**Kick-off: hybrid-electric VTOL cargo drone**

Island clinics, mines and relief agencies need urgent freight at places with no runway. Helicopters are scarce there and need a pilot. We will build an uncrewed hybrid-electric aircraft that takes off and lands vertically and flies between sites on a wing. Plan for 60 a year.

What it must do:
- Carry 250 kg over 300 km, cruising at 250 km/h.
- Take two half pallets, 800 x 600 mm, loaded to 500 mm high. Ground crews load by hand from a trolley, so the cargo must stand no higher than 850 mm above the ground.
- Where it cannot land, set the same 250 kg down from a hover, 15 m below.
- Hover for two minutes at each take-off and each landing.
- Weigh no more than 1,250 kg at take-off, the limit of the pads we are offered.
- Touch down at up to 1.8 m/s.

Where it must fit:
- A parking bay 9 m wide and 5 m long, behind a door 3.2 m high.
- Taken apart, a standard 20-foot container, 5,900 x 2,340 x 2,280 mm inside.

Safety: after any single failure in the lift system, a fully loaded aircraft must still be able to land vertically. It works and stands outdoors in rain.

We are a metal and plastics fabricator. We can't laminate composites in house, so anything laminated must be bought finished. Final assembly is by hand in a small hall.

**Design reasoning**

**Two jobs for one power plant**

I start with mass. My dry budget is 695 kg, but a running tally for metal and plastic comes nearer 800 kg. With 250 kg of cargo and 51 kg of fuel that is about 1,100 kg, so I size the lift for 1,120 kg.

Cruise is modest. I allow 1,000 N of thrust at 250 km/h. The propeller then takes 250 N m at 3,250 rpm, or 85 kW. Hover takes 99 N m at 3,890 rpm on each of eight rotors, or 323 kW in all.

Batteries alone lose. 300 km lasts 1.2 h and needs 102 kWh at the shaft. That is more than twenty 5 kWh packs of 27.5 kg, over 560 kg. An engine and generator big enough to hover also lose: my 91 kg pair gives about 110 kW, and scaled to hover it would weigh near 290 kg. So I use a series hybrid. A 115 kW engine and 110 kW generator carry the cruise, and four packs (110 kg) add the hover peak. The packs give about 235 kW, so four minutes take 16 of their 20 kWh.

**Eight rotors round one wing**

Four rotors would need less hardware, but with one lost the other three cannot balance the aircraft. Tilting rotors would save the cruise propeller, yet put a moving joint in every lift path. I choose eight fixed rotors on four underwing booms and one pusher.

The wing and the length of the booms set the rotor size. At 1,240 mm the outer rear discs pass about 60 mm behind the ailerons. The shafts lean 10 degrees, each to the side where its tilt and its torque yaw the aircraft the same way. Hover thrust is 8 x 1,395 N x cos 10° = 10,990 N, which holds 1,120 kg. Full thrust is 1,800 N each.

Each lift motor drives its propeller directly. It is rated at 105 N m for four minutes and 140 N m peak. Full speed needs 99 x (4,400/3,890)² = 127 N m. The rotor's wash cools the finned can. The pusher runs for the whole flight, so it is liquid-cooled, at 260 N m rated and 320 peak. Angular-contact bearings carry the thrust. The pusher's 1,750 N works against a spring preload of 3 kN or more, so the shaft stays seated.

Every lift motor has two isolated windings, each on its own inverter channel, and separate cables feed the two channels. One winding still gives 1,230 N.

The main spar is a 122 x 92 x 4.5 tube in 7075. In hover each boom pulls up with 2,750 N less some 490 N of its own weight, at 1.12 m and 2.95 m from the pod's posts. That makes 9.2 kN m over 55 cm³, or 167 MPa, and 226 MPa at full thrust. The pod hangs on lugs bolted through the spar's webs at mid-height, which leaves the flanges whole there. The outer panels slide off at 2,400 mm from the centre.

Each control surface has a servo of 20 N m, 40 peak. With a hinge-moment coefficient of 0.01 per degree, an elevator at full throw in cruise needs 14 N m. An aileron needs 21 N m, so it can hold full throw only briefly.

**Cargo low, engine above it**

Tail and pusher fill the back, so cargo enters by the nose, through two side-hinged doors. The rails' tops stand 762 mm above the ground and leave 572 mm under the frames. The landing gear's leg blocks leave 809 mm between them. The engine bay's two drain hoses run down through the battery shelves, 25 mm outside an 800 mm pallet on each side; inboard of the shelves they would stand 2.5 mm from it and need a guard. The packs' cables keep outboard too, at least 13 mm clear of the pallets. Led straight to the avionics deck's edge, the signal cables would run 10 mm inside the pallets' width, over the last 120 mm of a load centred under the wing's leading edge.

Engine and generator lie across the pod over the bay, ahead of the wing, where they balance the tail. Their bay has a stainless tray, stainless end walls, a silica blanket under the roof and its own fan. The tank stands behind the firewall.

The winch lies under the floor and takes a load slung below the belly; cargo in the bay can't reach it. On the third layer of rope, 250 kg pulls at 40 mm: 2,453 N x 0.04 m = 98 N m. The gearmotor gives 130 and has a power-off brake. At 0.2 m/s or more, 15 m takes at most 75 s. Winding the rope in again makes it 150 s, over two minutes but inside the four that the motors are rated for.

For the legs I compare bent metal tubes with springs. At the same diameter and stress steel bends only about a fifth as far, so each leg is a bought glass-epoxy rod of 45 mm. At 2 m/s a front leg bears an estimated 13 kN: 13 kN x 0.49 m = 6.4 kN m, or about 710 MPa in a rod rated at 1,100.

**What the shop can make**

Laminated skins would be lighter, but we can't make them, so in the airframe only propellers and leg rods are fibre laminates, and both are bought. Metal skins would need press tools for the pod's double curves. I form ASA sheet over plugs, 2 to 4 mm thick. The pod's shells part at the waist, or down the centreline at nose and tail, and their sides lean by a twentieth so that the shells release.

The frames are laser-cut 6061, TIG-welded to tubes. Parts in 7075 are never welded, because that would ruin their strength. One extruded section makes the elevators, the rudder and the fixed pieces beside them, nearly 4 m an aircraft. Small fairings are printed in PA12, since 60 sets don't justify moulds. Motor cans and caps are turned. Engine, generator, stators, rotors, inverters, packs, servos and winch drive are bought.

**Wires, hoses and hands**

A 700 V box joins generator and packs. Its cables for the lift motors run over the tank, along a duct between the spars and down the pylons. Blind-mate connectors close as the outer panels slide home. Two separate 28 V lanes feed the controls. The hoses for the engine's and generator's coolant run aft to a cooler in the tail, and each circuit fills from a tank on the firewall, above all that it wets.

Motors, booms, surfaces and wing panels are built on the bench. The skeleton is welded first, then equipment goes in through the open top, sides and nose. Fin, tailplane, belly, legs, cabin roof, wing and doors follow, then the engine's roof, the outer panels and booms, and last the propellers. In service the front roof unscrews for the engine, once the tailpipe is out, and each boom's bottom for motor screws and inverters.

**Against the memo**

- 250 kg of cargo: met by calculation, at 1,120 kg all up; full thrust holds 1,445 kg.
- 250 km/h: to be tested. The 1,000 N of drag is an estimate.
- 300 km: to be tested. The tank holds nearly 70 litres, about 51 kg. Cruise needs some 114 kWh from the engine, or 38 kg at 0.33 kg/kWh.
- Pallets: met in height, 500 mm in 572 mm. The width isn't shown: 800 mm in the 809 mm between the leg blocks leaves 4.5 mm a side. The tolerances of pallets, loads and frame must be added up, and the blocks moved out if they need more.
- Loading height: met, 762 mm of the 850 allowed.
- Setting down 250 kg at 15 m: missed for cargo in the bay. For a load slung below the belly the winch meets it by calculation; flying with one is to be tested. Lowering the pallets through the floor would cut both keels; may freight for such places hang below the belly from take-off, on slower and shorter flights? One pallet load's end adds some 0.3 m² x 2,950 Pa = 890 N of drag at 250 km/h.
- Two minutes of hover: met by calculation. I estimate 90 °C in the windings after two minutes and 125 °C after four; the inverters cut back at 150 °C.
- 1,250 kg: met on estimate as modelled, 1,120 kg. The dry budget of 695 kg is probably overrun by some 100 kg. The extra boxes and connectors and the stronger rotors asked for below come on top, and must fit in the 130 kg left.
- 1.8 m/s touchdown: met by calculation for a level landing, at 710 of 1,100 MPa. A landing on one leg is to be tested.
- Parking bay and door: met, at 8.0 of 9 m wide, 4.5 of 5 m long over the rotor discs and 2.77 of 3.2 m high.
- Container: to be tested. Outer panels, centre wing, booms, tailplane and legs must all come off. The pod with its fin is then about 2.2 m high, but I have no packing plan yet.
- Single failure: missed in three cases. One 700 V box feeds all eight rotors, so losing it stops the lift. It must be split into four boxes, each feeding one winding of the four outer or the four inner rotors. Losing one then leaves (4 x 1,230 + 4 x 1,800) N x cos 10° = 11,940 N, or 1,217 kg before trim. That is only 9% over an estimated 1,120 kg, so balance, weight and the wash's push on the booms must be checked, and how packs and generator share the boxes has to be worked out. Both outer rotors on a side are fed through one connector at the wing's joint, so losing that stops two. Each supply cable needs its own connector there, with only one of the two 28 V lanes in each. The second must sit ahead of the main spar, since the gap between the spars is full. With a winding or channel out I estimate 1,290 kg of balanced lift, and 1,210 kg with a supply cable out, only 8% over, so the same checks decide it. With a whole rotor gone it is 995 kg, so above about 125 kg of cargo the aircraft must land on its wing, at some 180 km/h. Larger rotors would need longer booms. Even so, each rotor must give 1,800 N x 1,120/995 = 2,030 N or more, with propellers, motors, inverters and supply cables sized for that and for their own added weight.
- Rain: to be tested. The doors press 2 mm into 6 mm foam, but only along their thin edges. If they leak, they need a wider lip.
- Final assembly by hand: to be tested. Engine and generator go in as one unit of 91 kg, which needs a hoist.

Three more weak spots are mine. The bonded ASA skins grow more than the aluminium under them and will ripple in the sun; the buckling and the load on the bonds must be worked out before release. No control surface has a balance weight, so flutter must be calculated, weights added where needed, and the result tested. Empty, the centre of gravity lies only about 3% of the chord ahead of the estimated neutral point, and weighing and flight tests must set the aft limit. Some 5% is the usual least, so every empty flight carries ballast on the front ends of the cargo rails; the weighing gives how much.

To the buyer: the model that follows doesn't yet have the four 700 V boxes, the separate connectors at the wing's joint or the stronger rotors with their drives. It can't be released until all of them are in it.

design.py (build123d, millimetres) builds the pieces and their assembly, and ends with product, the parts list, where each made piece names the folder of its shop programs. Its other words: bodies: what moves as one, the first standing still; joins: how the copies of a body hold; joints: a tree, each at 0 in the pose drawn; stops: copies that meet at the end of a range; loops: pins that close a linkage; couples: gears, screws, belts and cables; cables: drawn only; order: each copy with the way it comes from, and how far; show: about six seconds of the product at work; carries: the load of its use; yearly: how many are made in a year; spec: the ratings, loads, sizes and flows of such a product; drives: what moves each axis; tools: tool points with their payload; balances: it walks, flies, swims or balances; tolerances: datums, sizes and fits that matter, by piece. Part 1 of 7:

FILE: design.py
import math
from bisect import bisect
from collections import namedtuple
from functools import cache

from build123d import *

# Victor U250 cargo aircraft: x runs along the span to port, y aft from the wing's leading edge, z up from the floor.

BOND = 0.15  # bond line under a skin
BUTT = 0.09  # half the bond line where two shells butt
SLIP = 0.1  # play a side between two cut or machined faces
TUBE_PLAY = (1, 1.5)  # in all, in a window for an extruded tube up to 100 across (held to +-0.3), and for a larger one (+-0.6); weld or epoxy fills it
PITCH = {3: 0.5, 4: 0.7, 5: 0.8, 6: 1, 8: 1.25, 10: 1.5, 12: 1.75}  # ISO metric coarse
CLEAR = {3: 3.4, 4: 4.5, 5: 5.5, 6: 6.6, 8: 9, 10: 11}
HEAD = {3: 5.5, 4: 7, 5: 8.5, 6: 10, 8: 13, 10: 16}  # ISO 4762
KEY = {3: 2.5, 4: 3, 5: 4, 6: 5, 8: 6, 10: 8}
X, Y, Z = Vector(1, 0, 0), Vector(0, 1, 0), Vector(0, 0, 1)
SIDES = (1, -1)  # port, starboard
BASE = (Align.CENTER, Align.CENTER, Align.MIN)

# ---- Pod. Rows: y, half width, belly, roof, widest line, fullness above and below it
POD = (
    (-1378, 0, 1035, 1035, 1035, 2.6, 2.6),
    (-1369, 150, 992, 1070, 1035, 2.9, 2.9),
    (-1345, 274, 945, 1112, 1036, 3.2, 3.2),
    (-1265, 438, 850, 1215, 1042, 3.6, 3.4),
    (-1165, 528, 768, 1329, 1055, 3.8, 3.6),
    (-1040, 586, 702, 1445, 1074, 3.9, 3.8),
    (-900, 622, 657, 1556, 1092, 4.0, 3.9),
    (-743, 641, 627, 1666, 1100, 4.0, 4.0),
    (-500, 650, 605, 1770, 1100, 4.0, 4.0),
    (-250, 650, 600, 1817, 1100, 4.0, 4.0),
    (0, 650, 600, 1824, 1100, 4.0, 4.0),
    (400, 650, 600, 1765, 1100, 4.3, 4.0),
    (780, 640, 600, 1680, 1100, 4.6, 4.0),
    (1200, 605, 622, 1660, 1100, 4.4, 3.8),
    (1600, 530, 720, 1656, 1155, 3.9, 3.3),
    (2000, 420, 875, 1654, 1250, 3.3, 2.8),
    (2400, 295, 1060, 1652, 1350, 2.8, 2.4),
    (2650, 212, 1190, 1644, 1412, 2.4, 2.2),
    (2860, 146, 1316, 1606, 1460, 2.1, 2.1),
    (2920, 127, 1353, 1591, 1472, 2.1, 2.1),
)
CROWN = 0.05  # sides, roof and belly lean this much off their middle: the draft of the shells
POD_WALL, SMALL_WALL, CONE_WALL, DOOR_WALL = 4, 3.2, 3, 3  # the smaller shells are thinner; on the frames all lie flush inside, and filler fairs their seams
WAIST, SADDLE = 1100, 1686  # upper and lower shells meet at the waist; the wing lies over the saddle
NOSE, DOOR_SEAM, DOOR_GAP = POD[0][0], -743, 4
ROOF_SEAM, REAR_SEAM, CONE_SEAM, POD_END = -3, 1150, 2000, 2860  # joints of the shells
OVERRUN = 40  # a plug is so much longer than its shell at each end
LAP, LAP_WALL = 60, 3  # a strap inside the rear seam and the cone seam, on which both shells are bonded
FAIRING_X, FAIRING_END, FAIRING_GAP = 155, 150, {1: 0.19, -1: 0.6}  # between pod and wing
CHIN = Plane((0, -1000, 690), x_dir=X, z_dir=(0, -math.sin(math.radians(38)), -math.cos(math.radians(38))))
CHIN_EDGE = ((2, 477), (72, 469), (128, 436), (156, 378), (175, 295), (215, 180), (285, 80), (355, -30), (390, -130), (392, -205))
CHIN_WALL, CHIN_BOND, LENS_D, LENS_Y, LENS_TURN = 2, 0.17, 22, -1312, -77
BLISTER, BLISTER_Y = (150, 46, 2.5), -865  # the dome under the chin: diameter, depth, wall

# ---- Booms, about their own centre plane
BOOM_WAIST, BOOM_WALL = 1550, 2
OUTER_HULL = (
    (-1000, 0, 1550, 1550, 1550, 2.4, 2.2),
    (-977, 66, 1495, 1600, 1550, 2.8, 2.3),
    (-890, 105, 1448, 1630, 1550, 3.2, 2.5),
    (-700, 113, 1430, 1635, 1550, 3.2, 2.7),
    (1040, 113, 1430, 1635, 1550, 3.2, 2.7),
    (1230, 105, 1455, 1630, 1550, 3.2, 2.4),
    (1315, 62, 1502, 1598, 1550, 2.8, 2.2),
    (1338, 0, 1550, 1550, 1550, 2.4, 2.2),
)
INNER_HULL = (
    (-1150, 0, 1550, 1550, 1550, 2.4, 2.2),
    (-1122, 66, 1498, 1610, 1550, 2.8, 2.3),
    (-1000, 110, 1435, 1649, 1550, 3.2, 2.5),
    (-750, 120, 1405, 1655, 1550, 3.2, 2.7),
    (1250, 120, 1405, 1655, 1550, 3.2, 2.7),
    (1530, 110, 1445, 1649, 1550, 3.2, 2.4),
    (1628, 60, 1505, 1607, 1550, 2.8, 2.2),
    (1650, 0, 1550, 1550, 1550, 2.4, 2.2),
)
Boom = namedtuple("Boom", "hull x front rear seat cant")  # seat: height of the motors' feet; cant: their lean outboard
INNER = Boom(INNER_HULL, 1520, -845, 1430, 1620, 10)
OUTER = Boom(OUTER_HULL, 3346, -770, 1170, 1603, -10)  # the rear rotors stay 60 clear of the ailerons

# ---- Aerofoils. Each side in chords: nose height, shoulder, start of the straight run, and its slope to the trailing edge
WING_FOIL = {1: (0.1, 0.28, 0.62, 0.3), -1: (0.055, 0.07, 0.25, 0.0875)}
TAIL_FOIL = {1: (0.065, 0.28, 0.62, 0.195), -1: (0.036, 0.07, 0.25, 0.057)}
FIN_FOIL = {1: (0.055, 0.22, 0.62, 0.125), -1: (0.055, 0.22, 0.62, 0.125)}
SPAN, ROOT_CHORD, TIP_CHORD, WING_Z = 8000, 780, 440, 1755
WING_JOINT, WING_WALL = 2400, 3  # the outer panels come off here
TAIL_SPAN, TAIL_ROOT_CHORD, TAIL_TIP_CHORD, TAIL_EDGE, TAIL_Z = 3000, 530, 400, 2900, 2678
FIN_ROOT, FIN_HEIGHT, FIN_ROOT_CHORD, FIN_TOP_CHORD, FIN_EDGE = 1654, 1023, 712, 415, 2800
TAIL_WALL = 2.5
WING_INCIDENCE, TAIL_INCIDENCE = (math.degrees(math.atan(foil[-1][3])) for foil in (WING_FOIL, TAIL_FOIL))  # flat undersides lie level
WING = Pos(0, 0, WING_Z) * Rot(-WING_INCIDENCE, 0, 0)  # chord plane, from the leading edge
TAIL = Pos(0, TAIL_EDGE, TAIL_Z) * Rot(-TAIL_INCIDENCE, 0, 0)  # chord plane, from the trailing edge
FIN = Pos(0, FIN_EDGE, FIN_ROOT) * Rot(0, -90, 0)  # its x runs up the fin, from the foot of the trailing edge

# ---- Propellers. Rows: radius, chord seen along the shaft, thickness, pitch angle, sweep, rise, and the upper side's share of the thickness
# A lift rotor gives 1,395 N at 3,890 rpm and 99 N m (hover at 1,120 kg), 1,800 N at 4,400 rpm, and 1,230 N on one of its two windings
LIFT_BLADE = ((25, 84, 13, 0, 0, 0, 0.5), (60, 104, 13.2, 0, 0, 0, 0.5), (115, 124, 13.6, 15, 0, 0.5, 0.7), (180, 138, 12.5, 23, 0, 2, 0.9), (270, 136, 10.5, 19.5, 0, 7.5, 0.95),
              (380, 118, 7.8, 15.5, 0, 15, 0.95), (500, 90, 5.2, 13, 2, 24, 0.95), (580, 60, 3.8, 11.5, 8, 30, 0.95), (620, 26, 3, 11, 20, 33, 0.95))
# The pusher gives 1,000 N at 250 km/h, 3,250 rpm and 250 N m
PUSHER_BLADE = ((25, 84, 13, 0, 0, 0, 0.5), (60, 104, 13.2, 0, 0, 0, 0.5), (140, 100, 13.6, 8, 0, 1, 0.55), (230, 90, 13.6, 43, 0, 3, 0.85), (340, 96, 12, 38, 0, 6.5, 0.95),
                (460, 90, 8.5, 30.5, 0, 12, 0.95), (580, 72, 5.4, 25.5, 2, 18, 0.95), (660, 50, 3.8, 22.5, 8, 22, 0.95), (700, 24, 3, 21.5, 18, 24, 0.95))
BLADE_EDGE, HUB_D, HUB_H = 1.6, 120, 13.6
BLADE_ANGLES = (31, 75, 24, 80, -35, 85, -41, 88, 0)

# ---- Skids
TRACK, SKID_Z, SKID, SKID_BEND, SKID_RISE, SKID_TIP = 2020, 112, (70, 2), 210, 36, 205
SKID_FRONT, SKID_REAR = -520, 1310  # ends of the straight part
GEAR_Y, SPLAY = (-180, 1050), 36
STRUT, STRUT_WALL = (60, 160, 14), 2.5  # the oval round each leg, which bends with it: width, length, nose radius; no longer plastic profile is drawn
STRUT_TOP = ((754, 13, 0), (782, 17.5, 7))  # its end along the leg, its mitre and its bevel, front and rear
# The legs are the gear's springs: at 2 m/s a front one gives 100 mm and bears 13 kN, 4 g and 710 MPa; standing, it bears 180 MPa
LEG, LEG_FOOT, LEG_TOP = 45, 45, 980  # diameter, and ends along the leg from the skid's axis
FOOT_LENGTH, FOOT_WALL, FOOT_BACK, FOOT_TOP, FOOT_BASE, SHOE = 115, 8, 13, 105, 54, 5

# ---- Pod structure, with tubes as (width, height, wall). A welded truss carries the tail, and the shells stiffen it
FRAME, RING = 4, 70  # thickness and depth of the ring frames
DOOR_FRAME, WING_FRAME, BAY_FRAME = -616, ROOF_SEAM + FRAME / 2, 560  # aft faces
REAR_FRAME, TAIL_FRAME = REAR_SEAM, CONE_SEAM + FRAME / 2
PUSHER_Y, PUSHER_Z, BULKHEAD = 2740, 1460, 6
FLOOR_Z, FLOOR, FLOOR_WIDTH, SILL, PALLET = 750, 1.5, 700, -738, 800  # half pallets ride on the rails
KEEL, KEEL_X, KEEL_FRONT = (40, 25, 5), 300, -700  # they carry floor and cargo, and none of a landing
ROOF_BEAM, ROOF_BEAM_X, ROOF_BEAM_Z = (60, 60, 4), 400, 1570
DECK_BEAM, DECK_BEAM_X, DECK_Z, DECK, DECK_SIZE = (30, 30, 2), 250, 1380, 3, (750, 540)
BEAM_FRONT, BEAM_END = DOOR_FRAME - 14, REAR_FRAME
LONGERON, LONGERON_X, LONGERON_Z = (30, 30, 2.5), 90, (1560, 1360)
BRACE, NODE = (32, 2), (70, 100, 6)  # the truss's round tubes, and the plates on the beams' ends that they start from
FIN_FRAME = 2559
CONE_HOLE, CONE_HOLES = 110, (2095, 2278, 2461)  # two decks and two webs close the four longerons under the fin to a box; the tail's roll of 1.8 kN m shears them with 25 MPa between these holes
HATCH, HATCH_Z = (790, 566, 1), 1050
# The engine's bay is a fire zone: a stainless tray with lips, sealed to the roof and drained overboard, a stainless wall at each end, and a blanket under the roof.
# Fireproof sealant shuts its seams, and its hoses are fire-sleeved
SHIELD, TRAY, TRAY_WIDTH, TRAY_LIP, TRAY_BEND, TRAY_DRAIN = 0.4, 0.6, 1240, 15, 1, (430, -30)  # the drain hoses pass through the battery shelves, clear of the pallets
SHIELD_SCREWS = [(0, 1400), (0, 1690)] + [(s * x, z) for s in SIDES for x, z in ((300, 1400), (580, 1400), (520, 1570), (300, 1670))]
DECK_SEAL, DECK_SQUEEZE, ROOF_LINER = 12, 3.6, 6
FAN, FAN_AT, FAN_PITCH, BAY_OUTLET_Z = (60, 170, 170), (530, -470), (40, 150), 1620  # it blows 0.3 kg/s through the bay, which the engine's 9 kW of surface heat warm by 30 K
GROMMETS, GROMMET_LIP = {"Grommet": (30, 24, 37), "Wide grommet": (40, 32, 48), "Trunk grommet": (60, 52, 68)}, 2.2  # hole, bore, flange; each is slit, and goes in after the plugs have passed
AIR_HOLE, DRAIN = 130, 10
# Each pair of legs is bolted between two 7075 plates, which hang on two beams from frame to frame, beside the rings. Nothing is welded where it is bent
# At 4 g the front plates bear 5.6 kN m, 185 MPa under the keels, and their beams 145 MPa; the rear ones 3.5 kN m, 160 and 120 MPa
GEAR_PLATE, GEAR_TOP, GEAR_CLEAT = 8, 936, (30, 8)  # a cleat on each beam, between the plates, takes the skid's drag
GEAR_BEAMS, GEAR_BEAM_AT = ((40, 70, 3), (40, 40, 3)), ((583, 885), (550, 900))  # front, rear
LEG_BLOCK, LEG_COLLAR, LEG_BOLT, BLOCK_BOLT = (80, 60, 40), 835, 955, 30  # two blocks hold each leg: their size, their places along it, and their bolts' off it
RAIL, RAIL_PITCH, RAIL_FRONT, RAIL_SEATS = (34, 11, 3), 25.4, -686, 70  # airline cargo track: width, height, floor
RAIL_SCREWS = [RAIL_FRONT + RAIL_PITCH * k for k in range(1, RAIL_SEATS, 13)]
PAD, PAD_GAP = (22, 40, 6), 0.5  # a tapped pad under a screwed shell, and the room for the shell's curve
COVER, COVER_Y, COVER_HOLE, COVER_PITCH, COVER_ROW = (680, 320, 2), 952, 280, 150, 135  # over the avionics, on three holes sawn in a row; its screws stand in three rows
SHELL_HOLE, PENNY_WASHER = 9.5, (5.3, 15, 1)  # under wide washers a screwed shell slides 2.2 each way as it warms; 30 K moves the ends of a boom's bottom 1.9
COVER_WASHER, COVER_SQUEEZE = (5, 10, 1.5), 0.25  # keeps the rain out of each screw hole

# ---- Doors
HINGE_X, HINGE_Y, HINGE_Z, DOOR_SWING = 600, -665, (900, 1300), 100
NECK, NECK_R, NECK_WIDTH, NECK_ANGLE = 8, 100, 24, 155  # gooseneck: thickness, radius, width, direction of its arm
HINGE_PLATE, SHUT_STOP_R, OPEN_STOP_R, DOOR_RIM_Y, DOOR_RIM, DOOR_RIB_END = 10, 45, 70, -781, 45, -1000
FOAM, FOAM_DEPTHS, STAY_PIN, STAY_REST = 6, (1, 12), (6, 27), (4, 30)  # the doors squeeze their seals by a third
FRAME_STATIONS = (DOOR_RIM_Y - FRAME, DOOR_FRAME - FRAME, WING_FRAME, BAY_FRAME, COVER_Y - COVER_ROW, REAR_FRAME, REAR_SEAM + LAP / 2, TAIL_FRAME, FIN_FRAME, PUSHER_Y)  # where the shells lie on frames, pads and straps
LOCK_X, LOCK_Y, TONGUE_Z, LOCK_THROW, LOCK_SIZE = 80, -680, 668, 14, (50, 80, 60)

# ---- Wing structure
MAIN_SPAR, MAIN_SPAR_Y, REAR_SPAR, REAR_SPAR_Y, SPAR_FOOT = (122, 92, 4.5), 160, (38, 38, 2.5), 312, 1713
OUTER_MAIN_SPAR, OUTER_REAR_SPAR, SPAR_LAP, SPAR_END = (110, 80, 3), (30, 30, 2.5), 350, 3420  # the outer spars slide into the centre ones
SPAR_SHIM = (1.5, 70)  # laminated shims round their ends, peeled to suit each pair of tubes: thickness, length
TIP_SPAR, TIP_SPAR_START, TIP_SPAR_Z = (40, 40, 2), 3200, 1751  # bonded ahead of the main spar, which is too deep for the tip
JOINT_BOLTS, NUT_PLATE = (2120, 2330), (60, 280, 12)
RIB, HINGE_RIB = 3, 5
WING_RIBS = dict(L=150, A=450, B=1000, C=1460, D=1580, E=1990, F=2460, M=2670, G=2880, N=3080, H=3286, J=3406, K=3700)  # outboard faces; doubled at the booms
HINGE_RIBS, HINGE_EYE = "FGJ", 19  # these and the tip rib carry the aileron
STRINGER, STRINGERS = (12, 12, 1), ((1, 0.93), (1, 1.42), (-1, 0.62), (-1, 1.5))  # under the centre skins: side, and place along it
NOSE_STRAP, WEB = (30, 2), 1.5  # a strap inside the leading edge (reach, wall), and a web ahead of each control surface, close the skins to a box
DUCT_Y, DUCT_D, DUCT_X = 257, 40, 250  # cable way between the spars, and where it is entered from the pod
JOINT_PLUG, JOINT_THREAD, JOINT_BACK, JOINT_MOUTH = (32, 45, 3), (39, 1.5, 22), 40, 25  # the blind-mate connector at each joint: nose, flange and its thickness; thread; how far its back and its shroud stand out
POST, POST_BOLTS, POST_NUT_PLATE, CLAMP_PLATE = (50, 100, 5), (-38, 38), (70, 102, 12), (60, 100, 10)  # two M10 studs with lock nuts draw each post up to the main spar
SPAR_CAP = (90, MAIN_SPAR[0], 12)  # at the inner booms they go through the spar, into a plate on top of it
# The pod hangs on four M10 bolts, in lugs that are bolted through the spar's webs at its neutral axis. Its flanges have no hole there, and bear 170 MPa in hover
SPAR_LUG, LUG_BOLT_X, WING_POST, WING_CLAMP = (70, 20, 62), 22, (50, 162, 4), (60, 170, 8)
STUDS = {"Inner boom stud": 345, "Outer boom stud": 280}
PYLON, PYLON_Y, PYLON_WALL = (72, 312, 18), 196, 2.5
BOOM_TUBE, BOOM_TUBE_DROP, CRADLE, CRADLE_Y, MOTOR_PLATE, MOTOR_WELL = (60, 80, 4), 84, 4, 56, 6, 196
INVERTER, INVERTER_OFF, INVERTER_PITCH = (110, 200, 46), 330, 140
INVERTER_FINS, INVERTER_AIR = (12, 2, 16), (70, 50)  # count, thickness, height; the rotor blows through holes over and under them: diameter, distance from the middle
FORMER_OFF, FORMER_Y, BOOM_PAD_TURN = 200, 420, -25

# ---- Control surfaces and tail structure
AILERON_HINGE, AILERON_CUT, AILERON_SKIN, AILERON_SPAR = (365, 8), 352, 1, (376, 2)  # spar: front face, thickness
AILERON_EDGE, AILERON_GAP, HINGE_ROD = (9, 21), 4, 7.96  # the wedge between the skins, from the trailing edge; room at the tip; 8 h9
AILERON_RIBS = dict(D=WING_RIBS["F"] + 1.5 + RIB, E=2670, A=WING_RIBS["G"] - HINGE_RIB - 1.5, F=3140, B=WING_RIBS["J"] + AILERON_GAP + RIB, C=SPAN / 2 - HINGE_RIB - AILERON_GAP)
AILERON_LUGS = "ABCD"  # these reach forward to the hinge rod; A and D locate the aileron between two bushes
FLAP_CHORD, FLAP_NOSE, FLAP_WALL, FLAP_CUT, FLAP_PORT = 120, 15, 1.5, -138, 45  # one extrusion for elevators and rudder
FLAP_ROOT, FLAP_PLAY, HORN, SERVO_HATCH = 200, 1.5, 8, 110
LEVER, LINK, PIN, PIN_LENGTH, DOWEL = 55, 100, 8, 40, 6  # a parallelogram from servo to horn
BALL, BALL_WIDTH, ROD_EYE = (6.1, 10, 13), 10, (18, 7)  # a rod end's ball: bore, face, diameter; an M6 bolt and a lock nut clamp it to its lever, which it would take 10 N m to lift off, for 3.6 at the servo's peak
SERVO, SERVO_BACK, SERVO_SCREWS = (64, 30, 105), 24, ((-30, 0), (17, 7), (17, -7))
TAIL_SPAR, TAIL_SPAR_Y, TAIL_SPAR_FOOT = (70, 32, 3), 2590, 2684
TAIL_RIBS, FIN_RIBS = {"Tailplane inner rib": 500, "Tailplane rib": 800, "Tailplane outer rib": 1150, "Tailplane end rib": 1480}, {"Fin base rib": 10, "Fin rib": 560, "Fin upper rib": 790}
# Each tip rib is screwed to a block in the spar, and comes off to free the elevator; its 48 N m is two thirds of what the screws hold by friction. The skins end short of it, in sealant
TIP_BLOCK, TIP_SCREW, TIP_GAP = 20, 20, 3
# At 250 km/h the tailplane rolls with 0.9 kN m, 200 MPa in the fitting's stem; with the fin's own load the spar bears 1.8 kN m, 135 MPa
TAIL_FITTING, DOUBLER, TAIL_BOLTS = (240, 30, 20), 4, (-100, -40, 40, 100)  # a T, bolted to the tailplane's spar, whose stem stands in the fin's
STEM, STEM_SCREWS = 165, (60, 140)  # down from the top of the fin
FIN_SPAR, FIN_SPAR_FOOT, FIN_BOLTS, FIN_PLATE_TOP = (45, 80, 4), 1335, (1360, 1610), 1020  # it is bolted to the fin frame, and not welded
FIN_SPAR_BACK = FIN_FRAME - FRAME
FIN_SPAR_Y = FIN_SPAR_BACK - FIN_SPAR[1] / 2
RUDDER_WAY, ELEVATOR_WAY = 2595, 2500  # where the servos' leads go up

# ---- Drive units, along the shaft from the foot of the can
Can = namedtuple("Can", "d stator bore stack ways lead_r lead_d plug fins")  # ways: two for the windings, and in the pusher two for coolant; lead_d and plug: holes in can and seat
# In hover a lift motor's air gap bears 36 kPa and its copper 18 A/mm2. It loses 1.7 kW, which brings the winding from 25 C to 90 C in two minutes and to 125 C in four
LIFT = Can(184, 166, 134, (22, 122), 2, 54, 16, 22, ((13, 11), (81, 8)))  # fins: start and count of each band of grooves
PUSHER = Can(250, 232, 184, (28, 94), 4, 70, 25, 36, ())
GROOVE, GROOVE_PITCH = (3, 6), 4.5  # width, depth
CAN_FLOOR, CAN_TOP, CAN_BOSS, BOSS_FOOT = 10, 136, 78, -23
LEAD_Z, ROTOR_RING = 14, 8  # where the end turns begin; depth of the magnets with their iron
LOW_BEARING, LOW_BEARING_Z, TOP_BEARING, TOP_BEARING_Z = (30, 62, 16), -6, (35, 72, 17), 119  # 7206 B and 7207 B
SEAL, CAP_RIM, CAP_TOP = (45, 62, 8), 141, 148  # the seal's lip runs on an induction-hardened, ground track
# The outer rings sit in steel liners, which are shrunk in and stay tight to 100 K of warming. The upper ring is pressed in and locates the shaft; the lower one slides
LOW_LINER, TOP_LINER, LINER_GRIP, BEARING_GRIP, BEARING_SLIDE = 68, 79, 0.09, 0.02, 0.02
LINER_CLOSE = 0.06  # the lower liner's bore closes by this as it is shrunk in, and is turned so much larger
STATOR_GRIP = 0.09  # shrunk in; the stator runs warmer than its can
STATOR_DOG = (5.5, 4)  # three dog-point screws in its keyways take the torque, 0.6 to 0.9 kN each
# A nested wave spring under the lower ring, 8.2 high when free, presses with about 3 kN. Hot or cold, it keeps both bearings seated against the pusher's thrust and the lift rotors' hub moment
PRELOAD, PRELOAD_WAVES, PRELOAD_TURNS, PRELOAD_STRIP, PRELOAD_GAP, PRELOAD_PRESS = (51, 61, 7), 4, 8, 0.8, 0.02, 0.15
ROTOR_SEAT, SHAFT_KEY, SHAFT_KEY_Z = 34, (10, 8, 50), 66  # DIN 6885 A
FLANGE_D, FLANGE_Z, FLANGE_TOP, PILOT, SHAFT_BORE = 88, 150, 160, (25, 10), (18, 150)
NUT_THREAD, SHAFT_FOOT = (30, 1.5), -16  # KM6 lock nut
MAGNET, HOLDER_D, HOLDER_SPIGOT = (6, 3), 14, (8, 8)  # an aluminium holder keeps the encoder's magnet 4 mm off the steel
PROP_CIRCLE, PROP_PLATE = 68, 6
MOUNT_BOLTS = [(72 * math.cos(math.radians(a)), 72 * math.sin(math.radians(a))) for a in (30, 150, 210, 330)]
ENCODER_BOARD, ENCODER_SCREWS, ENCODER_SPACER = (48, 30, 1.6), 18, 3
ENCODER_PLUG = (0, -9)
ENCODER_COVER, ENCODER_GASKET, ENCODER_LEAD = (64, 2, -37), (2, 1.4), (10, -32, 4.4)  # diameter, wall and floor; free and squeezed; the hole in which the lead is potted: x, z, diameter
SPINNER = (124, 120, 2.5)

# ---- Power plant, avionics and winch. Engine and packs lie ahead of the wing, to balance tail and pusher
DECK_Y = (278, 854)
BATTERY, BATTERY_FLANGE, BATTERY_AT = (180, 500, 200), (25, 10, 170), (530, -340)  # flange: width, thickness, pitch of its screws
SHELF, SHELF_X, SHELF_Z = 6, (415, 625), (947, 1159)
TANK, TANK_ROUND, TANK_WALL, STRAP, STRAP_X, CHOCK = (680, 480, 230), 40, 4, (30, 1.5), 170, (220, 70)
TANK_PLAY, TANK_PAD, DECK_PLUG = 8, (150, 28, 12), 32  # foam pads at the chocks and webbing straps take up the tank's scatter and swelling; the plugged holes pass a socket, up to the wing's bolts
Unit = namedtuple("Unit", "size pitch screw at")  # a box on a deck, screwed from below
HV_BOX = Unit((300, 200, 110), (260, 160), 6, [(0, -160)])
CONVERTER = Unit((110, 160, 50), (70, 120), 4, [(315, 185), (-315, 185)])  # one for each lane: port, starboard
LANE_BATTERY = Unit((110, 150, 50), (70, 110), 4, [(310, -185), (-310, -185)])
COMPUTER = Unit((100, 140, 45), (70, 110), 4, [(-180, 195), (-60, 195), (60, 195)])
RADIO = Unit((100, 140, 35), (70, 110), 4, [(180, 195)])
FUEL_PUMP = Unit((180, 100, 90), (140, 60), 5, [(-255, -100)])  # on the engine's deck
BOARD, BOARD_PITCH, BOARD_AT, BOARD_POST = (250, 110, 1.6), (240, 100), [(160, 35), (-160, 35)], 10
BOARD_PROPS = [(9.5, 31), (6.5, -31)]  # two more posts, between the fuses, take the push on the plugs
ARMED = ("starboard outer boom", "starboard inner boom", "starboard packs", "aileron", "engine or generator", "pumps", "contactors", "pusher or cooler", "elevator", "rudder or winch",
         "port packs", "port inner boom", "port outer boom")  # the front row of a safety board's plugs, and the back row
STANDING = ("lock", "probe", "computer 1", "computer 2", "computer 3", "radio", "altimeter or gauge", "stop button")
OUTLETS = {**{name: (17 * k - 102, y) for names, y in ((ARMED, -44), (STANDING, 44)) for k, name in enumerate(names)}, "converter": (68, 44), "battery": (96, 44)}
PROBE_AT, PROBE = (2190, 236), (110, 170)  # under the wing; drop and reach
CRANK, BELL_CIRCLE = Vector(-110, -420, 1560), 250  # the crankshaft lies across the pod; the face of its flywheel housing
MOUNT, MOUNT_Y = (40, 30), (CRANK.Y - 135, CRANK.Y + 135)
# The tailpipe runs through the roof in one piece, lagged and in a steel collar that stays near 150 C; the bay's air leaves through the gap of 25 round it
SILENCER, TAILPIPE, LAGGING, COLLAR, COLLAR_GAP = Vector(240, -170, 1462), (45, 1.5), 11, (70, 0.8, 440), 25
TAILPIPE_RUN, TAILPIPE_BEND, TAILPIPE_TURN, TAILPIPE_TIP = 470, 110, 45, 120
COOLER, COOLER_Z, BIG_INVERTER, BIG_PITCH, BIG_INVERTER_Z = (500, 330, 120), 1165, (160, 240, 70), (80, 130), 1435
HEADER, HEADER_X, HEADER_Z, HEADER_PITCH, HEADER_FLANGE = (140, 70, 90), 110, 1735, 156, 3.6  # each coolant circuit is filled and bled at a tank on the firewall, over all that it wets
WINCH_Y, WINCH_Z, CHEEK, CHEEK_X, DRUM, DRUM_FLANGE, ROPE, LINE = 260, 682, 5, 80, (60, 156), (110, 6), 4, 15000
WINCH_PITCH, WINCH_PILOT, CHEEK_HEIGHT, ROPE_GUIDE, DRUM_NEAR, DRUM_FAR = (90, 90), 40, 126, (2 * CHEEK_X, 70, 6), -48, 66  # the last two: the flanges' inner faces
FAIRLEAD, THROAT, THROAT_R, FAIRLEAD_PITCH = (150, 62, 16), (118, 14), 7.5, (80, 46)  # its rounded throat lies under the whole barrel and all three layers
ROOF_FITTINGS = ((-75, 114), (-150, 109), (-250, 100))  # y and degrees round the pod


# ======== Shapes that the skins are cut from


def fair(knots, values, u):
    """The value at u on a smooth curve through the values that never overshoots them."""
    k = min(max(bisect(knots, u) - 1, 0), len(knots) - 2)
    rate = lambda i: (values[i + 1] - values[i]) / (knots[i + 1] - knots[i])

    def slope(i):
        if i in (0, len(knots) - 1):
            return rate(min(i, len(knots) - 2))
        before, after, p, q = knots[i] - knots[i - 1], knots[i + 1] - knots[i], rate(i - 1), rate(i)
        return 3 * (before + after) / ((2 * after + before) / p + (after + 2 * before) / q) if p * q > 0 else 0

    h = knots[k + 1] - knots[k]
    t = (u - knots[k]) / h
    return (1 + 2 * t) * (1 - t) ** 2 * values[k] + t * t * (3 - 2 * t) * values[k + 1] + h * t * (1 - t) * ((1 - t) * slope(k) - t * slope(k + 1))


def ends_of(rows):
    """Where a hull begins and ends; an open end counts as lying further on."""
    return rows[0][0], rows[-1][0] + (1000 if rows[-1][1] else 0)


def station(rows, y):
    """A measure along the hull that slows down toward its closed ends, so that they come out round."""
    nose, tail = ends_of(rows)
    return math.acos(min(max(1 - 2 * (y - nose) / (tail - nose), -1), 1))


@cache
def hull_row(rows, u):
    knots = [station(rows, row[0]) for row in rows]
    return [fair(knots, [row[i] for row in rows], u) for i in range(1, 7)]


def hull_point(rows, u, turn):
    """The point of the outside at station u, turn degrees round from the widest line."""
    (nose, tail), (half, belly, roof, waist, above, below) = ends_of(rows), hull_row(rows, u)
    c, s, mean = math.cos(math.radians(turn)), math.sin(math.radians(turn)), (roof - belly) / 2
    high, n = (roof - waist, above) if s > 0 else (waist - belly, below)
    h = s * mean / high
    r = 1 / ((1 - CROWN) * (abs(c) ** n + abs(h) ** n) ** (1 / n) + CROWN * (math.hypot(c, h / 10) + math.hypot(h, c / 10)) / 1.1)
    return Vector(half * r * c, nose + (tail - nose) * (1 - math.cos(u)) / 2, waist + mean * r * s)


def hull_spot(rows, y, turn, depth=0):
    """The point at y that lies depth under the outside, and the outward normal there."""
    at = y
    for _ in range(3 if depth else 1):
        u = min(max(station(rows, at), 0.002), math.pi - 0.002)
        p = hull_point(rows, u, turn)
        normal = (hull_point(rows, u + 1e-4, turn) - p).cross(hull_point(rows, u, turn + 0.01) - hull_point(rows, u, turn - 0.01)).normalized()
        at = y + depth * normal.Y
    p -= normal * depth
    return Vector(p.X, y, p.Z), normal


def closed_curve(rows, points):
    """The pod's sections are splines; a boom's are chains of arcs."""
    if rows is POD:
        return Wire([Edge.make_spline(points, periodic=True, parameters=list(range(len(points) + 1)))])
    return Wire([Edge.make_three_point_arc(points[k - 1], points[k], points[k + 1]) for k in range(0, len(points), 2)])


@cache
def hull_ring(rows, y, depth=0):
    return [hull_spot(rows, y, 7.5 * k - 90, depth)[0] for k in range(48)]


def hull_face(rows, y, depth):
    """The section at y, laid flat."""
    return Face(closed_curve(rows, [Vector(p.X, p.Z) for p in hull_ring(rows, y, depth)]))


@cache
def hull(rows, y0, y1, depth=0, count=26):
    """The solid from y0 to y1, lofted through rings that lie depth under the outside."""
    nose, tail = ends_of(rows)
    nose, tail = nose + depth, tail - depth
    frames = [y for y in FRAME_STATIONS if rows is POD and y0 < y < y1]
    marks = [math.acos(1 - 2 * (min(max(y, nose + 0.3), tail - 0.3) - nose) / (tail - nose)) for y in (y0, *frames, y1)]
    steps = [max(round(count * (b - a) / (marks[-1] - marks[0])), 1) for a, b in zip(marks, marks[1:])]
    places = [nose + (tail - nose) * (1 - math.cos(u)) / 2 for u in [a + (b - a) * k / n for a, b, n in zip(marks, marks[1:], steps) for k in range(n)] + marks[-1:]]
    return Solid.make_loft([closed_curve(rows, hull_ring(rows, round(y, 6), depth)) for y in places])


@cache
def boom_hull(rows, depth=0):
    """A round nose, a parallel middle and a round tail."""
    front, rear = rows[3][0], rows[4][0]
    middle = Solid.extrude(Face(closed_curve(rows, hull_ring(rows, front, depth))), Y * (rear - front))
    return middle.fuse(hull(rows, rows[0][0], front, depth, 14), hull(rows, rear, rows[-1][0], depth, 14))


def foil_point(foil, side, t):
    """A point of one side in chords, and the way it runs: t is 0 at the nose, 1 where the straight run begins, 2 at the trailing edge."""
    nose, shoulder, run, slope = foil[side]
    poles = [Vector(0, 0), Vector(0, nose), Vector(shoulder, slope * (1 - shoulder)), Vector(run, slope * (1 - run))]
    if t > 1:
        return poles[3] + (X - poles[3]) * (t - 1), (X - poles[3]).normalized()
    return (poles[1] * (3 * t * (1 - t) ** 2) + poles[2] * (3 * t * t * (1 - t)) + poles[3] * t**3,
            (poles[1] * (1 - t) ** 2 + (poles[2] - poles[1]) * (2 * t * (1 - t)) + (poles[3] - poles[2]) * t * t).normalized())


def foil_side(foil, side, lead, chord, depth):
    """The curved part of one side, from the nose to the straight run, depth under the outside."""
    points = [Vector(lead + p.X * chord + way.Y * depth, side * (p.Y * chord - way.X * depth)) for p, way in (foil_point(foil, side, k / 14) for k in range(15))]
    return Edge.make_spline(points, parameters=list(range(len(points))))


def foil_face(foil, lead, chord, depth=0):
    """The whole section, laid flat."""
    up, down = foil[1][3], foil[-1][3]
    short = depth * (math.hypot(1, up) + math.hypot(1, down)) / (up + down)
    end = Vector(lead + chord - short, up * short - depth * math.hypot(1, up))
    curves = [foil_side(foil, side, lead, chord, depth) for side in (1, -1)]
    face = Face(Wire(curves + [Edge.make_line(curve @ 1, end) for curve in curves]))
    return face if face.normal_at().Z > 0 else -face


def half_foil(foil, cut, side, stations, depth=0, skirt=0):
    """One side of a wing as a solid; skirt carries it on past the chord plane."""
    sections, slope = [], foil[side][3]
    for x in stations:
        lead, chord = cut(x)
        curve = foil_side(foil, side, lead, chord, depth)
        end = Vector(lead + chord + (skirt - depth * math.hypot(1, slope)) / slope, -side * skirt)
        corners = [curve @ 1, end] + [curve @ 0 - Vector(skirt / 10, side * skirt)] * bool(skirt) + [curve @ 0]
        sections.append([Plane.YZ.offset(x) * edge for edge in [curve] + [Edge.make_line(a, b) for a, b in zip(corners, corners[1:])]])
    faces = [Face(Wire(edges)) for edges in (sections[0], sections[-1])]
    for near, far in zip(sections, sections[1:]):
        faces += [Face.make_surface_from_curves(near[0], far[0])] + [Face(Wire.make_polygon([a @ 0, a @ 1, b @ 1, b @ 0])) for a, b in zip(near[1:], far[1:])]
    return Solid(Shell(faces))


def wing_cut(x):
    """Leading edge and chord at x."""
    return 0, ROOT_CHORD - (ROOT_CHORD - TIP_CHORD) * abs(x) / (SPAN / 2)


def tail_cut(x):
    chord = TAIL_ROOT_CHORD - (TAIL_ROOT_CHORD - TAIL_TIP_CHORD) * abs(x) / (TAIL_SPAN / 2)
    return -chord, chord


def fin_cut(x):
    chord = FIN_ROOT_CHORD - (FIN_ROOT_CHORD - FIN_TOP_CHORD) * x / FIN_HEIGHT
    return -chord, chord


# ======== Places and features

Bore = namedtuple("Bore", "at along d depth tap fit", defaults=(0, None))  # tap: depth of thread; fit: "ream", or a countersink's diameter


def facing(point, way):
    return Plane(Vector(point), z_dir=Vector(way)).location


def spot(place, x=0, y=0, z=0):
    return (place * Pos(x, y, z)).position


def way(place, v=Z):
    return spot(place, *v) - place.position


def across(y):
    """A frame or a lengthwise tube, from its aft face."""
    return Pos(0, y, 0) * Rot(90, 0, 0)


def spanwise(x):
    """A rib or a spar, from its starboard face."""
    return Plane.YZ.offset(x).location


def mirrored(place, axis="y", thickness=0):
    """The place on the other side for a piece that is symmetric across its own axis; a flat piece is turned over."""
    flip = lambda v: Vector(-v.X, v.Y, v.Z)
    x, z = flip(way(place, X)) * (-1 if axis == "x" else 1), flip(way(place)) * (-1 if axis == "z" else 1)
    return Plane(flip(spot(place, z=thickness)), x_dir=x, z_dir=z).location


def pair(place, axis="y", thickness=0):
    return [place, mirrored(place, axis, thickness)]


def on_pod(y, turn, depth=0, rows=POD):
    point, normal = hull_spot(rows, y, turn, depth)
    return Plane(point, x_dir=Y.cross(normal), z_dir=normal).location


def seen_from(place, bores):
    back = place.inverse()
    return [b._replace(at=spot(back, *b.at), along=way(back, b.along)) for b in bores]


def through(place, d, reach=15):
    """A hole through a skin, along the axis of a place."""
    return Bore(spot(place, z=reach), -way(place), d, 2 * reach)


def tapped(points, d, depth, along=-Z):
    """Tapped holes through a plate or wall."""
    return [Bore(Vector(p), along, d, depth, depth) for p in points]


def inside_bolt(point, toward, d, size, wall):
    """A screw whose head lies in a tube: clearance in the wall at point, and a way for the head in the wall opposite."""
    return [Bore(point - toward * size, toward, HEAD[d] + 2, wall + 1), Bore(point - toward * (wall + 1), toward, CLEAR[d], wall + 2)]


def drill(bores):
    for b in bores:
        with Locations(facing(b.at, b.along)):
            if b.tap:
                Cylinder(b.d / 2, b.tap, align=BASE, mode=Mode.SUBTRACT)
            if b.tap < b.depth:
                Cylinder((b.d - PITCH[b.d] if b.tap else b.d) / 2, b.depth, align=BASE, mode=Mode.SUBTRACT)
            if b.fit and b.fit != "ream":
                Cone(b.fit / 2, b.d / 2, (b.fit - b.d) / 2, align=BASE, mode=Mode.SUBTRACT)


def keep(x=(-5000, 5000), y=(-5000, 5000), z=(-5000, 5000)):
    """Trims the piece to these limits."""
    with Locations((x[0], y[0], z[0])):
        Box(x[1] - x[0], y[1] - y[0], z[1] - z[0], align=Align.MIN, mode=Mode.INTERSECT)


def holes(points, d):
    with Locations(*points):
        Circle(d / 2, mode=Mode.SUBTRACT)


def windows(points, width, height, radius=0):
    with Locations(*points):
        if radius:
            RectangleRounded(width, height, radius, mode=Mode.SUBTRACT)
        else:
            Rectangle(width, height, mode=Mode.SUBTRACT)


def seats(points, tube):
    windows(points, tube[0] + 2 * SLIP, tube[1] + 2 * SLIP)


def tube_seats(points, tube):
    """Each tube lies on its window's lower edge, and has its play over it and beside it."""
    play = TUBE_PLAY[max(tube[:2]) > 100]
    with Locations(*points):
        windows([(0, play / 2 - SLIP)], tube[0] + play, tube[1] + play)


def both(x, y):
    return [(x, y), (-x, y)]


def corners(pitch, centre=(0, 0)):
    return [(centre[0] + i * pitch[0] / 2, centre[1] + j * pitch[1] / 2) for i in SIDES for j in SIDES]


def polar(radius, degrees):
    return Vector(radius * math.cos(math.radians(degrees)), radius * math.sin(math.radians(degrees)))


def plate(sketch, thickness, bores=()):
    with BuildPart() as part:
        extrude(sketch.sketch, thickness, dir=Z)
        drill(bores)
    return part.part


def box_tube(tube, length, bores=()):
    with BuildPart() as part:
        with BuildSketch():
            Rectangle(tube[0], tube[1])
            Rectangle(tube[0] - 2 * tube[2], tube[1] - 2 * tube[2], mode=Mode.SUBTRACT)
        extrude(amount=length)
        drill(bores)
    return part.part


def round_tube(d, wall, length, bores=()):
    with BuildPart() as part:
        Cylinder(d / 2, length, align=BASE)
        Cylinder(d / 2 - wall, length, align=BASE, mode=Mode.SUBTRACT)
        drill(bores)
    return part.part


def turned(profile, bores=()):
    """A piece revolved from its (diameter, z) outline."""
    with BuildPart() as part:
        with BuildSketch(Plane.XZ):
            with BuildLine():
                Polyline([(d / 2, z) for d, z in profile], close=True)
            make_face()
        revolve(axis=Axis.Z)
        drill(bores)
    return part.part


def opposite(piece):
    with BuildPart() as part:
        add(piece.mirror(Plane.YZ))
    return part.part


# ======== Pod shells

LEGS = [p for y in GEAR_Y for p in pair(Pos(TRACK / 2, y, SKID_Z) * Rot(0, -SPLAY, 0))]  # z runs up each leg
LENSES = pair(on_pod(LENS_Y, LENS_TURN))
ANTENNAS = [on_pod(y, turn, -BOND) for y, turn in ROOF_FITTINGS]
STOP_BUTTON, MASTER_SWITCH, FILLER, ALTIMETER = on_pod(900, 14, -BOND), on_pod(1020, 14, -BOND), on_pod(430, 39, -BOND), on_pod(700, -90)
ROPE_EXIT = Vector(0, WINCH_Y + (DRUM[0] + ROPE) / 2, WINCH_Z - CHEEK_HEIGHT / 2)
FAIRLEAD_AT = Pos((DRUM_NEAR + DRUM_FAR) / 2, ROPE_EXIT.Y + ROPE, ROPE_EXIT.Z)
HOOK = Pos(ROPE_EXIT - Z * (FAIRLEAD[2] + 2))
pads = lambda y, turns, wall=POD_WALL, rows=POD: [p for turn in turns for p in pair(on_pod(y, turn, wall + PAD_GAP, rows) * Pos(0, 0, -PAD[2]))]  # each lies in a notch of its frame
pad_screws = lambda places, wall: [p * Pos(0, 0, PAD[2] + PAD_GAP + wall) for p in places]
FRONT_PADS, REAR_PADS = pads(DOOR_FRAME - FRAME / 2, (8, 42)), pads(ROOF_SEAM - 19, (8, 42, 75))
ROOF_SCREWS = pad_screws(FRONT_PADS + REAR_PADS, POD_WALL)  # the front roof comes off, to reach the engine
COVER_PADS = [p for y, turn in ((-COVER_ROW, 83.5), (0, 63), (COVER_ROW, 83.5)) for p in pair(on_pod(COVER_Y + y, turn, POD_WALL + BOND) * Pos(0, 0, -PAD[2]))]  # bonded under the roof
COVER_SCREWS = pad_screws(COVER_PADS, POD_WALL + COVER[2] + 2 * BOND - PAD_GAP)
Panel = namedtuple("Panel", "y0 y1 trim bores wall inside", defaults=[POD_WALL, POD_WALL])  # inside: how deep its inner face lies
leg_holes = lambda k: [through(p * Pos(0, 0, STRUT_TOP[k][0]), LEG + 12, 40) for p in LEGS[2 * k:2 * k + 2]]
air_holes = lambda s, ys, turn, d=AIR_HOLE: [Bore(Vector(s * (p.X + 45), p.Y, p.Z), -X * s, d, 90) for y in ys for p in [on_pod(y, turn).position]]
drains = lambda points: [Bore(Vector(x, y, 590), Z, DRAIN, 60) for x, y in points]
inlets, outlets = lambda s: air_holes(s, range(1300, 1900, 170), -12), lambda s: air_holes(s, (2110, 2280, 2450, 2640), 0)  # the cooler's air, and hand holes; their mesh is left out
FIN_HOLES = [Bore(Vector(0, y, FIN_ROOT + 10), -Z, d, 40) for y, d in ((FIN_SPAR_Y - 20, 62), (FIN_SPAR_Y + 20, 62), (RUDDER_WAY, 20))]
side_hole = lambda s, y, z, d: Bore(Vector(s * 680, y, z), -X * s, d, 170)
COLLAR_HOLE = side_hole(1, SILENCER.Y, SILENCER.Z, COLLAR[0] + 2 * COLLAR_GAP)
BAY_HOLES = [COLLAR_HOLE, side_hole(1, FAN_AT[1], DECK_Z + TRAY + FAN[2] / 2, AIR_HOLE), side_hole(1, SILENCER.Y, BAY_OUTLET_Z, AIR_HOLE)]  # tailpipe, the fan's inlet and the outlet
TANK_VENTS = [side_hole(s, 500, DECK_Z + DECK + d / 2 + 1, d) for s, d in ((1, 50), (-1, 20))] + [side_hole(1, 250, 1590, 50)]  # the low ones drain the tank's deck overboard
COVER_HOLES = [Bore(Vector(k * COVER_PITCH, COVER_Y, 1700), -Z, COVER_HOLE, 70) for k in (-1, 0, 1)]
COVER_BORES = [through(p, CLEAR[5]) for p in COVER_SCREWS]
DOORS = [Panel(NOSE, DOOR_SEAM - DOOR_GAP, dict(x=sorted((s * DOOR_GAP / 2, s * 700))), [through(p, LENS_D)], DOOR_WALL, DOOR_WALL) for s, p in zip(SIDES, LENSES)]
FORE, AFT, OVER, UNDER = (NOSE, ROOF_SEAM - BUTT), (ROOF_SEAM + BUTT, REAR_SEAM - BUTT), WAIST + BUTT, WAIST - BUTT
FRONT_ROOF = Panel(DOOR_SEAM, ROOF_SEAM, dict(y=FORE, z=(OVER, 2000)),
                   [through(p, 12) for p in ANTENNAS] + [through(p, SHELL_HOLE) for p in ROOF_SCREWS] + BAY_HOLES)
FRONT_BELLY = Panel(DOOR_SEAM, ROOF_SEAM, dict(y=FORE, z=(0, UNDER)), leg_holes(0) + drains(both(LOCK_X, LOCK_Y) + both(*TRAY_DRAIN) + [(0, -30)]), SMALL_WALL)  # a rod through a front drain lifts that lock's bolt
CABIN_ROOF = Panel(ROOF_SEAM, REAR_FRAME, dict(y=AFT, z=(OVER, SADDLE - SLIP)), [through(STOP_BUTTON, 22.5), through(MASTER_SWITCH, 50), through(FILLER, 50)] + TANK_VENTS + COVER_BORES + COVER_HOLES)

CABIN_BELLY = Panel(ROOF_SEAM, REAR_FRAME, dict(y=AFT, z=(0, UNDER)),
                    leg_holes(1) + [through(FAIRLEAD_AT * Pos(x, 0, -FAIRLEAD[2]), 80) for x in (-40, 0, 40)] + [through(ALTIMETER, LENS_D)] + drains([(0, BAY_FRAME + 30)]))
AFT_SHELLS = [Panel(REAR_SEAM + BUTT, CONE_SEAM - BUTT, dict(x=sorted((s * BUTT, s * 700))), drains([(s * 30, REAR_FRAME + LAP)]) + inlets(s), SMALL_WALL) for s in SIDES]
CONES = [Panel(CONE_SEAM, POD_END, dict(x=sorted((s * BUTT, s * 700)), y=(CONE_SEAM + BUTT, 3000)), FIN_HOLES + outlets(s), CONE_WALL) for s in SIDES]


def pod_room(shell, depth=POD_WALL):
    """What a shell encloses, running on past its ends."""
    return hull(POD, shell.y0 - OVERRUN, shell.y1 + OVERRUN, depth)


@cache
def pod_wall(y0, y1, wall, inside):
    whole = Panel(y0, y1, {}, [])
    with BuildPart() as part:
        add(pod_room(whole, inside - wall))
        keep(y=(y0, y1))
        add(pod_room(whole, inside), mode=Mode.SUBTRACT)
    return part.part


def pod_shell(shell):
    with BuildPart() as part:
        add(pod_wall(shell.y0, shell.y1, shell.wall, shell.inside))
        keep(**shell.trim)
        drill(shell.bores)
    return part.part


def make_port_door():
    return pod_shell(DOORS[0])


def make_starboard_door():
    return pod_shell(DOORS[1])


def make_front_roof():
    return pod_shell(FRONT_ROOF)


LINER_BORES = BAY_HOLES + [through(p, 14) for p in ANTENNAS] + [through(p, 60) for p in ROOF_SCREWS if p.position.Z > DECK_Z]


def liner_room(depth=ROOF_LINER):
    return pod_room(FRONT_ROOF, POD_WALL + BOND + depth)


def make_roof_liner():
    with BuildPart() as part:
        add(liner_room(0))
        keep(y=(DOOR_FRAME + 1, WING_FRAME - FRAME - 1), z=(DECK_Z + TRAY_LIP + 1, 2000))
        add(liner_room(), mode=Mode.SUBTRACT)
        drill(LINER_BORES)
    return part.part


def make_front_belly():
    return pod_shell(FRONT_BELLY)


def make_cabin_roof():
    return pod_shell(CABIN_ROOF)


def make_cabin_belly():
    return pod_shell(CABIN_BELLY)


def make_port_aft_shell():
    return pod_shell(AFT_SHELLS[0])


def make_starboard_aft_shell():
    return pod_shell(AFT_SHELLS[1])


def make_port_tail_cone():
    return pod_shell(CONES[0])


def make_starboard_tail_cone():
    return pod_shell(CONES[1])


def lap_room(seam, depth=LAP_WALL):
    return hull(POD, seam - 480, seam + 480, POD_WALL + BOND + depth)


@cache
def lap_strap(seam):
    with BuildPart() as part:
        add(lap_room(seam, 0))
        keep(x=(BUTT, 700), y=(seam - LAP / 2, seam + LAP / 2))
        add(lap_room(seam), mode=Mode.SUBTRACT)
    return part.part


def make_port_rear_strap():
    return lap_strap(REAR_SEAM)


def make_starboard_rear_strap():
    return opposite(lap_strap(REAR_SEAM))


def make_port_cone_strap():
    return lap_strap(CONE_SEAM)


def make_starboard_cone_strap():
    return opposite(lap_strap(CONE_SEAM))


def cover_room(wall=0):
    reach = COVER[1] / 2 + OVERRUN
    with BuildPart() as part:
        add(pod_room(CABIN_ROOF, -BOND - wall))
        keep(y=(COVER_Y - reach, COVER_Y + reach))
    return part.part


def make_avionics_cover():
    # It lies on sealing tape, which is left out
    with BuildPart() as part:
        add(cover_room(COVER[2]))
        keep((-COVER[0] / 2, COVER[0] / 2), (COVER_Y - COVER[1] / 2, COVER_Y + COVER[1] / 2), (WAIST, 2000))
        add(cover_room(), mode=Mode.SUBTRACT)
        drill(COVER_BORES)
    return part.part


def chin_room(wall=0):
    return CHIN.to_local_coords(pod_room(DOORS[0], -CHIN_BOND - wall))


def chin_outline():
    with BuildSketch() as sketch:
        with BuildLine():
            Spline(CHIN_EDGE)
            Polyline(CHIN_EDGE[-1], (CHIN_EDGE[0][0], CHIN_EDGE[-1][1]), CHIN_EDGE[0])
        make_face()
    return sketch.sketch


CHIN_LENS = seen_from(CHIN.location, [through(LENSES[0], LENS_D)])


@cache
def make_port_chin_panel():
    # The dark panel under the nose parts with the doors
    with BuildPart() as part:
        extrude(Pos(0, 0, -160) * chin_outline(), 220, dir=Z)
        add(chin_room(CHIN_WALL), mode=Mode.INTERSECT)
        add(chin_room(), mode=Mode.SUBTRACT)
        drill(CHIN_LENS)
    return part.part


def make_starboard_chin_panel():
    return opposite(make_port_chin_panel())


@cache
def make_port_chin_blister():
    # It parts with the chin panel
    d, depth, wall = BLISTER
    radius = (d * d / 4 + depth**2) / (2 * depth)
    with BuildPart() as part:
        with Locations(on_pod(BLISTER_Y, -90) * Pos(0, 0, depth - radius) * Rot(0, 90, 0)):
            Sphere(radius)
            Sphere(radius - wall, mode=Mode.SUBTRACT)
        keep(x=(DOOR_GAP / 2, d))
        add(pod_room(DOORS[0], -CHIN_BOND - CHIN_WALL - BOND), mode=Mode.SUBTRACT)
    return part.part


def make_starboard_chin_blister():
    return opposite(make_port_chin_blister())


def fairing(x, z, side):
    """Carries the pod's wall on to the upper or lower side of the wing's nose."""
    with BuildPart() as part:
        add(pod_wall(CABIN_ROOF.y0, CABIN_ROOF.y1, POD_WALL, POD_WALL))
        keep(x=x, y=(ROOF_SEAM + BOND if side > 0 else WING_FRAME + BOND, FAIRING_END), z=z)
        add(WING * half_foil(WING_FOIL, wing_cut, side, (-700, 0, 700), -FAIRING_GAP[side], 40), mode=Mode.SUBTRACT)
    return part.part


def make_centre_nose_fairing():
    return fairing((-FAIRING_X, FAIRING_X), (WING_Z, 2000), 1)


@cache
def make_port_nose_fairing():
    return fairing((FAIRING_X + BOND, 600), (WING_Z + 6, 2000), 1)


def make_starboard_nose_fairing():
    return opposite(make_port_nose_fairing())


@cache
def make_port_root_fairing():
    return fairing((380, 600), (SADDLE, WING_Z - 8), -1)


def make_starboard_root_fairing():
    return opposite(make_port_root_fairing())


def edge_seal(side):
    """Bonded to the front edge of the roof or of the belly."""
    with BuildSketch() as sketch:
        add(hull_face(POD, DOOR_SEAM - DOOR_GAP, FOAM_DEPTHS[0]))
        add(hull_face(POD, DOOR_SEAM - DOOR_GAP, FOAM_DEPTHS[1]), mode=Mode.SUBTRACT)
        windows([(0, WAIST - side * 500)], 2000, 1000)
    return plate(sketch, FOAM)


def make_roof_seal():
    return edge_seal(1)


def make_sill_seal():
    return edge_seal(-1)


def make_seam_seal():
    """Bonded to the port door's edge, down the middle of the nose."""
    step = station(POD, DOOR_SEAM) / 12.5
    profile = Edge.make_spline([Vector(p.Y, p.Z) for k in range(-12, 14) for p in [hull_point(POD, abs(k - 0.5) * step, math.copysign(90, k - 0.5))]])
    with BuildSketch() as sketch:
        with BuildLine():
            outer, inner = (Spline([profile @ (k / 60) - Z.cross(profile % (k / 60)) * depth for k in range(61)]) for depth in FOAM_DEPTHS)
            Line(outer @ 0, inner @ 0)
            Line(outer @ 1, inner @ 1)
        make_face()
        windows([(DOOR_SEAM - FOAM + 50, WAIST)], 100, 2000)
    return plate(sketch, FOAM)


# ======== Pod structure

KEEL_Z, DECK_BEAM_Z = FLOOR_Z - KEEL[1] / 2, DECK_Z - DECK_BEAM[1] / 2
LOCKS = pair(Pos(LOCK_X, LOCK_Y, TONGUE_Z + FRAME + 4), "x")
LOCK_SCREWS = [facing((s * LOCK_X + x, DOOR_FRAME, TONGUE_Z + 40), Y) for s in SIDES for x in (-15, 15)]
COOLER_PITCH = (COOLER[0] - 30, COOLER[1] - 30)
panel_screws = lambda size, z=0: [(i * (size[0] / 2 - 30), z + j * (size[1] / 2 - 10)) for i in (-1, 0, 1) for j in SIDES]
HEADER_SCREWS = [(s * HEADER_X + x, HEADER_Z) for s in SIDES for x in (-HEADER_PITCH / 2, HEADER_PITCH / 2)]
DOOR_FRAME_BORES, REAR_FRAME_BORES = (tapped([(x, z, FRAME) for x, z in screws], 4, FRAME) for screws in (SHIELD_SCREWS, panel_screws(HATCH, HATCH_Z)))
WING_FRAME_BORES = DOOR_FRAME_BORES + tapped([(x, z, FRAME) for x, z in HEADER_SCREWS], 5, FRAME)

# Ways through the frames, as x and z
FLOOR_WAY, WINCH_WAY, CAMERA_WAY, LOOM_WAY, FUEL_WAY, GENERATOR_WAY = (200, 690), (-131, WINCH_Z), (350, 1358), (-160, 1645), (-69, 1645), (-372, 1453)
ENGINE_HOSE_WAYS, GENERATOR_HOSE_WAYS = ([(x, z) for x in (-515, -460)] for z in (1412, 1480))
BMS_X, TRUNK_Z = 55, 1640
PACK_WAYS, BMS_WAYS = ([(s * (BATTERY_AT[0] + x), z + BATTERY[2] / 2) for s in SIDES for z in SHELF_Z] for x in (0, BMS_X))
FAN_WAY = (60, 1645)
SIGNAL_WAY, PUSHER_WAY, COOLER_WAY, RUDDER_LEAD_WAY = (-150, 1525), (0, 1560), (150, 1525), (-45, 1605)
PHASE_PITCH = 108
PHASE_WAYS, JACKET_WAYS = ([(x, BIG_INVERTER_Z + s * PHASE_PITCH / 2) for s in SIDES] for x in (-260, 230))
ENCODER_WAY = (-200, BIG_INVERTER_Z)
SERVICE_WAYS, LARGE_WAYS = both(*CAMERA_WAY) + GENERATOR_HOSE_WAYS + [LOOM_WAY, FAN_WAY], ENGINE_HOSE_WAYS + [GENERATOR_WAY]
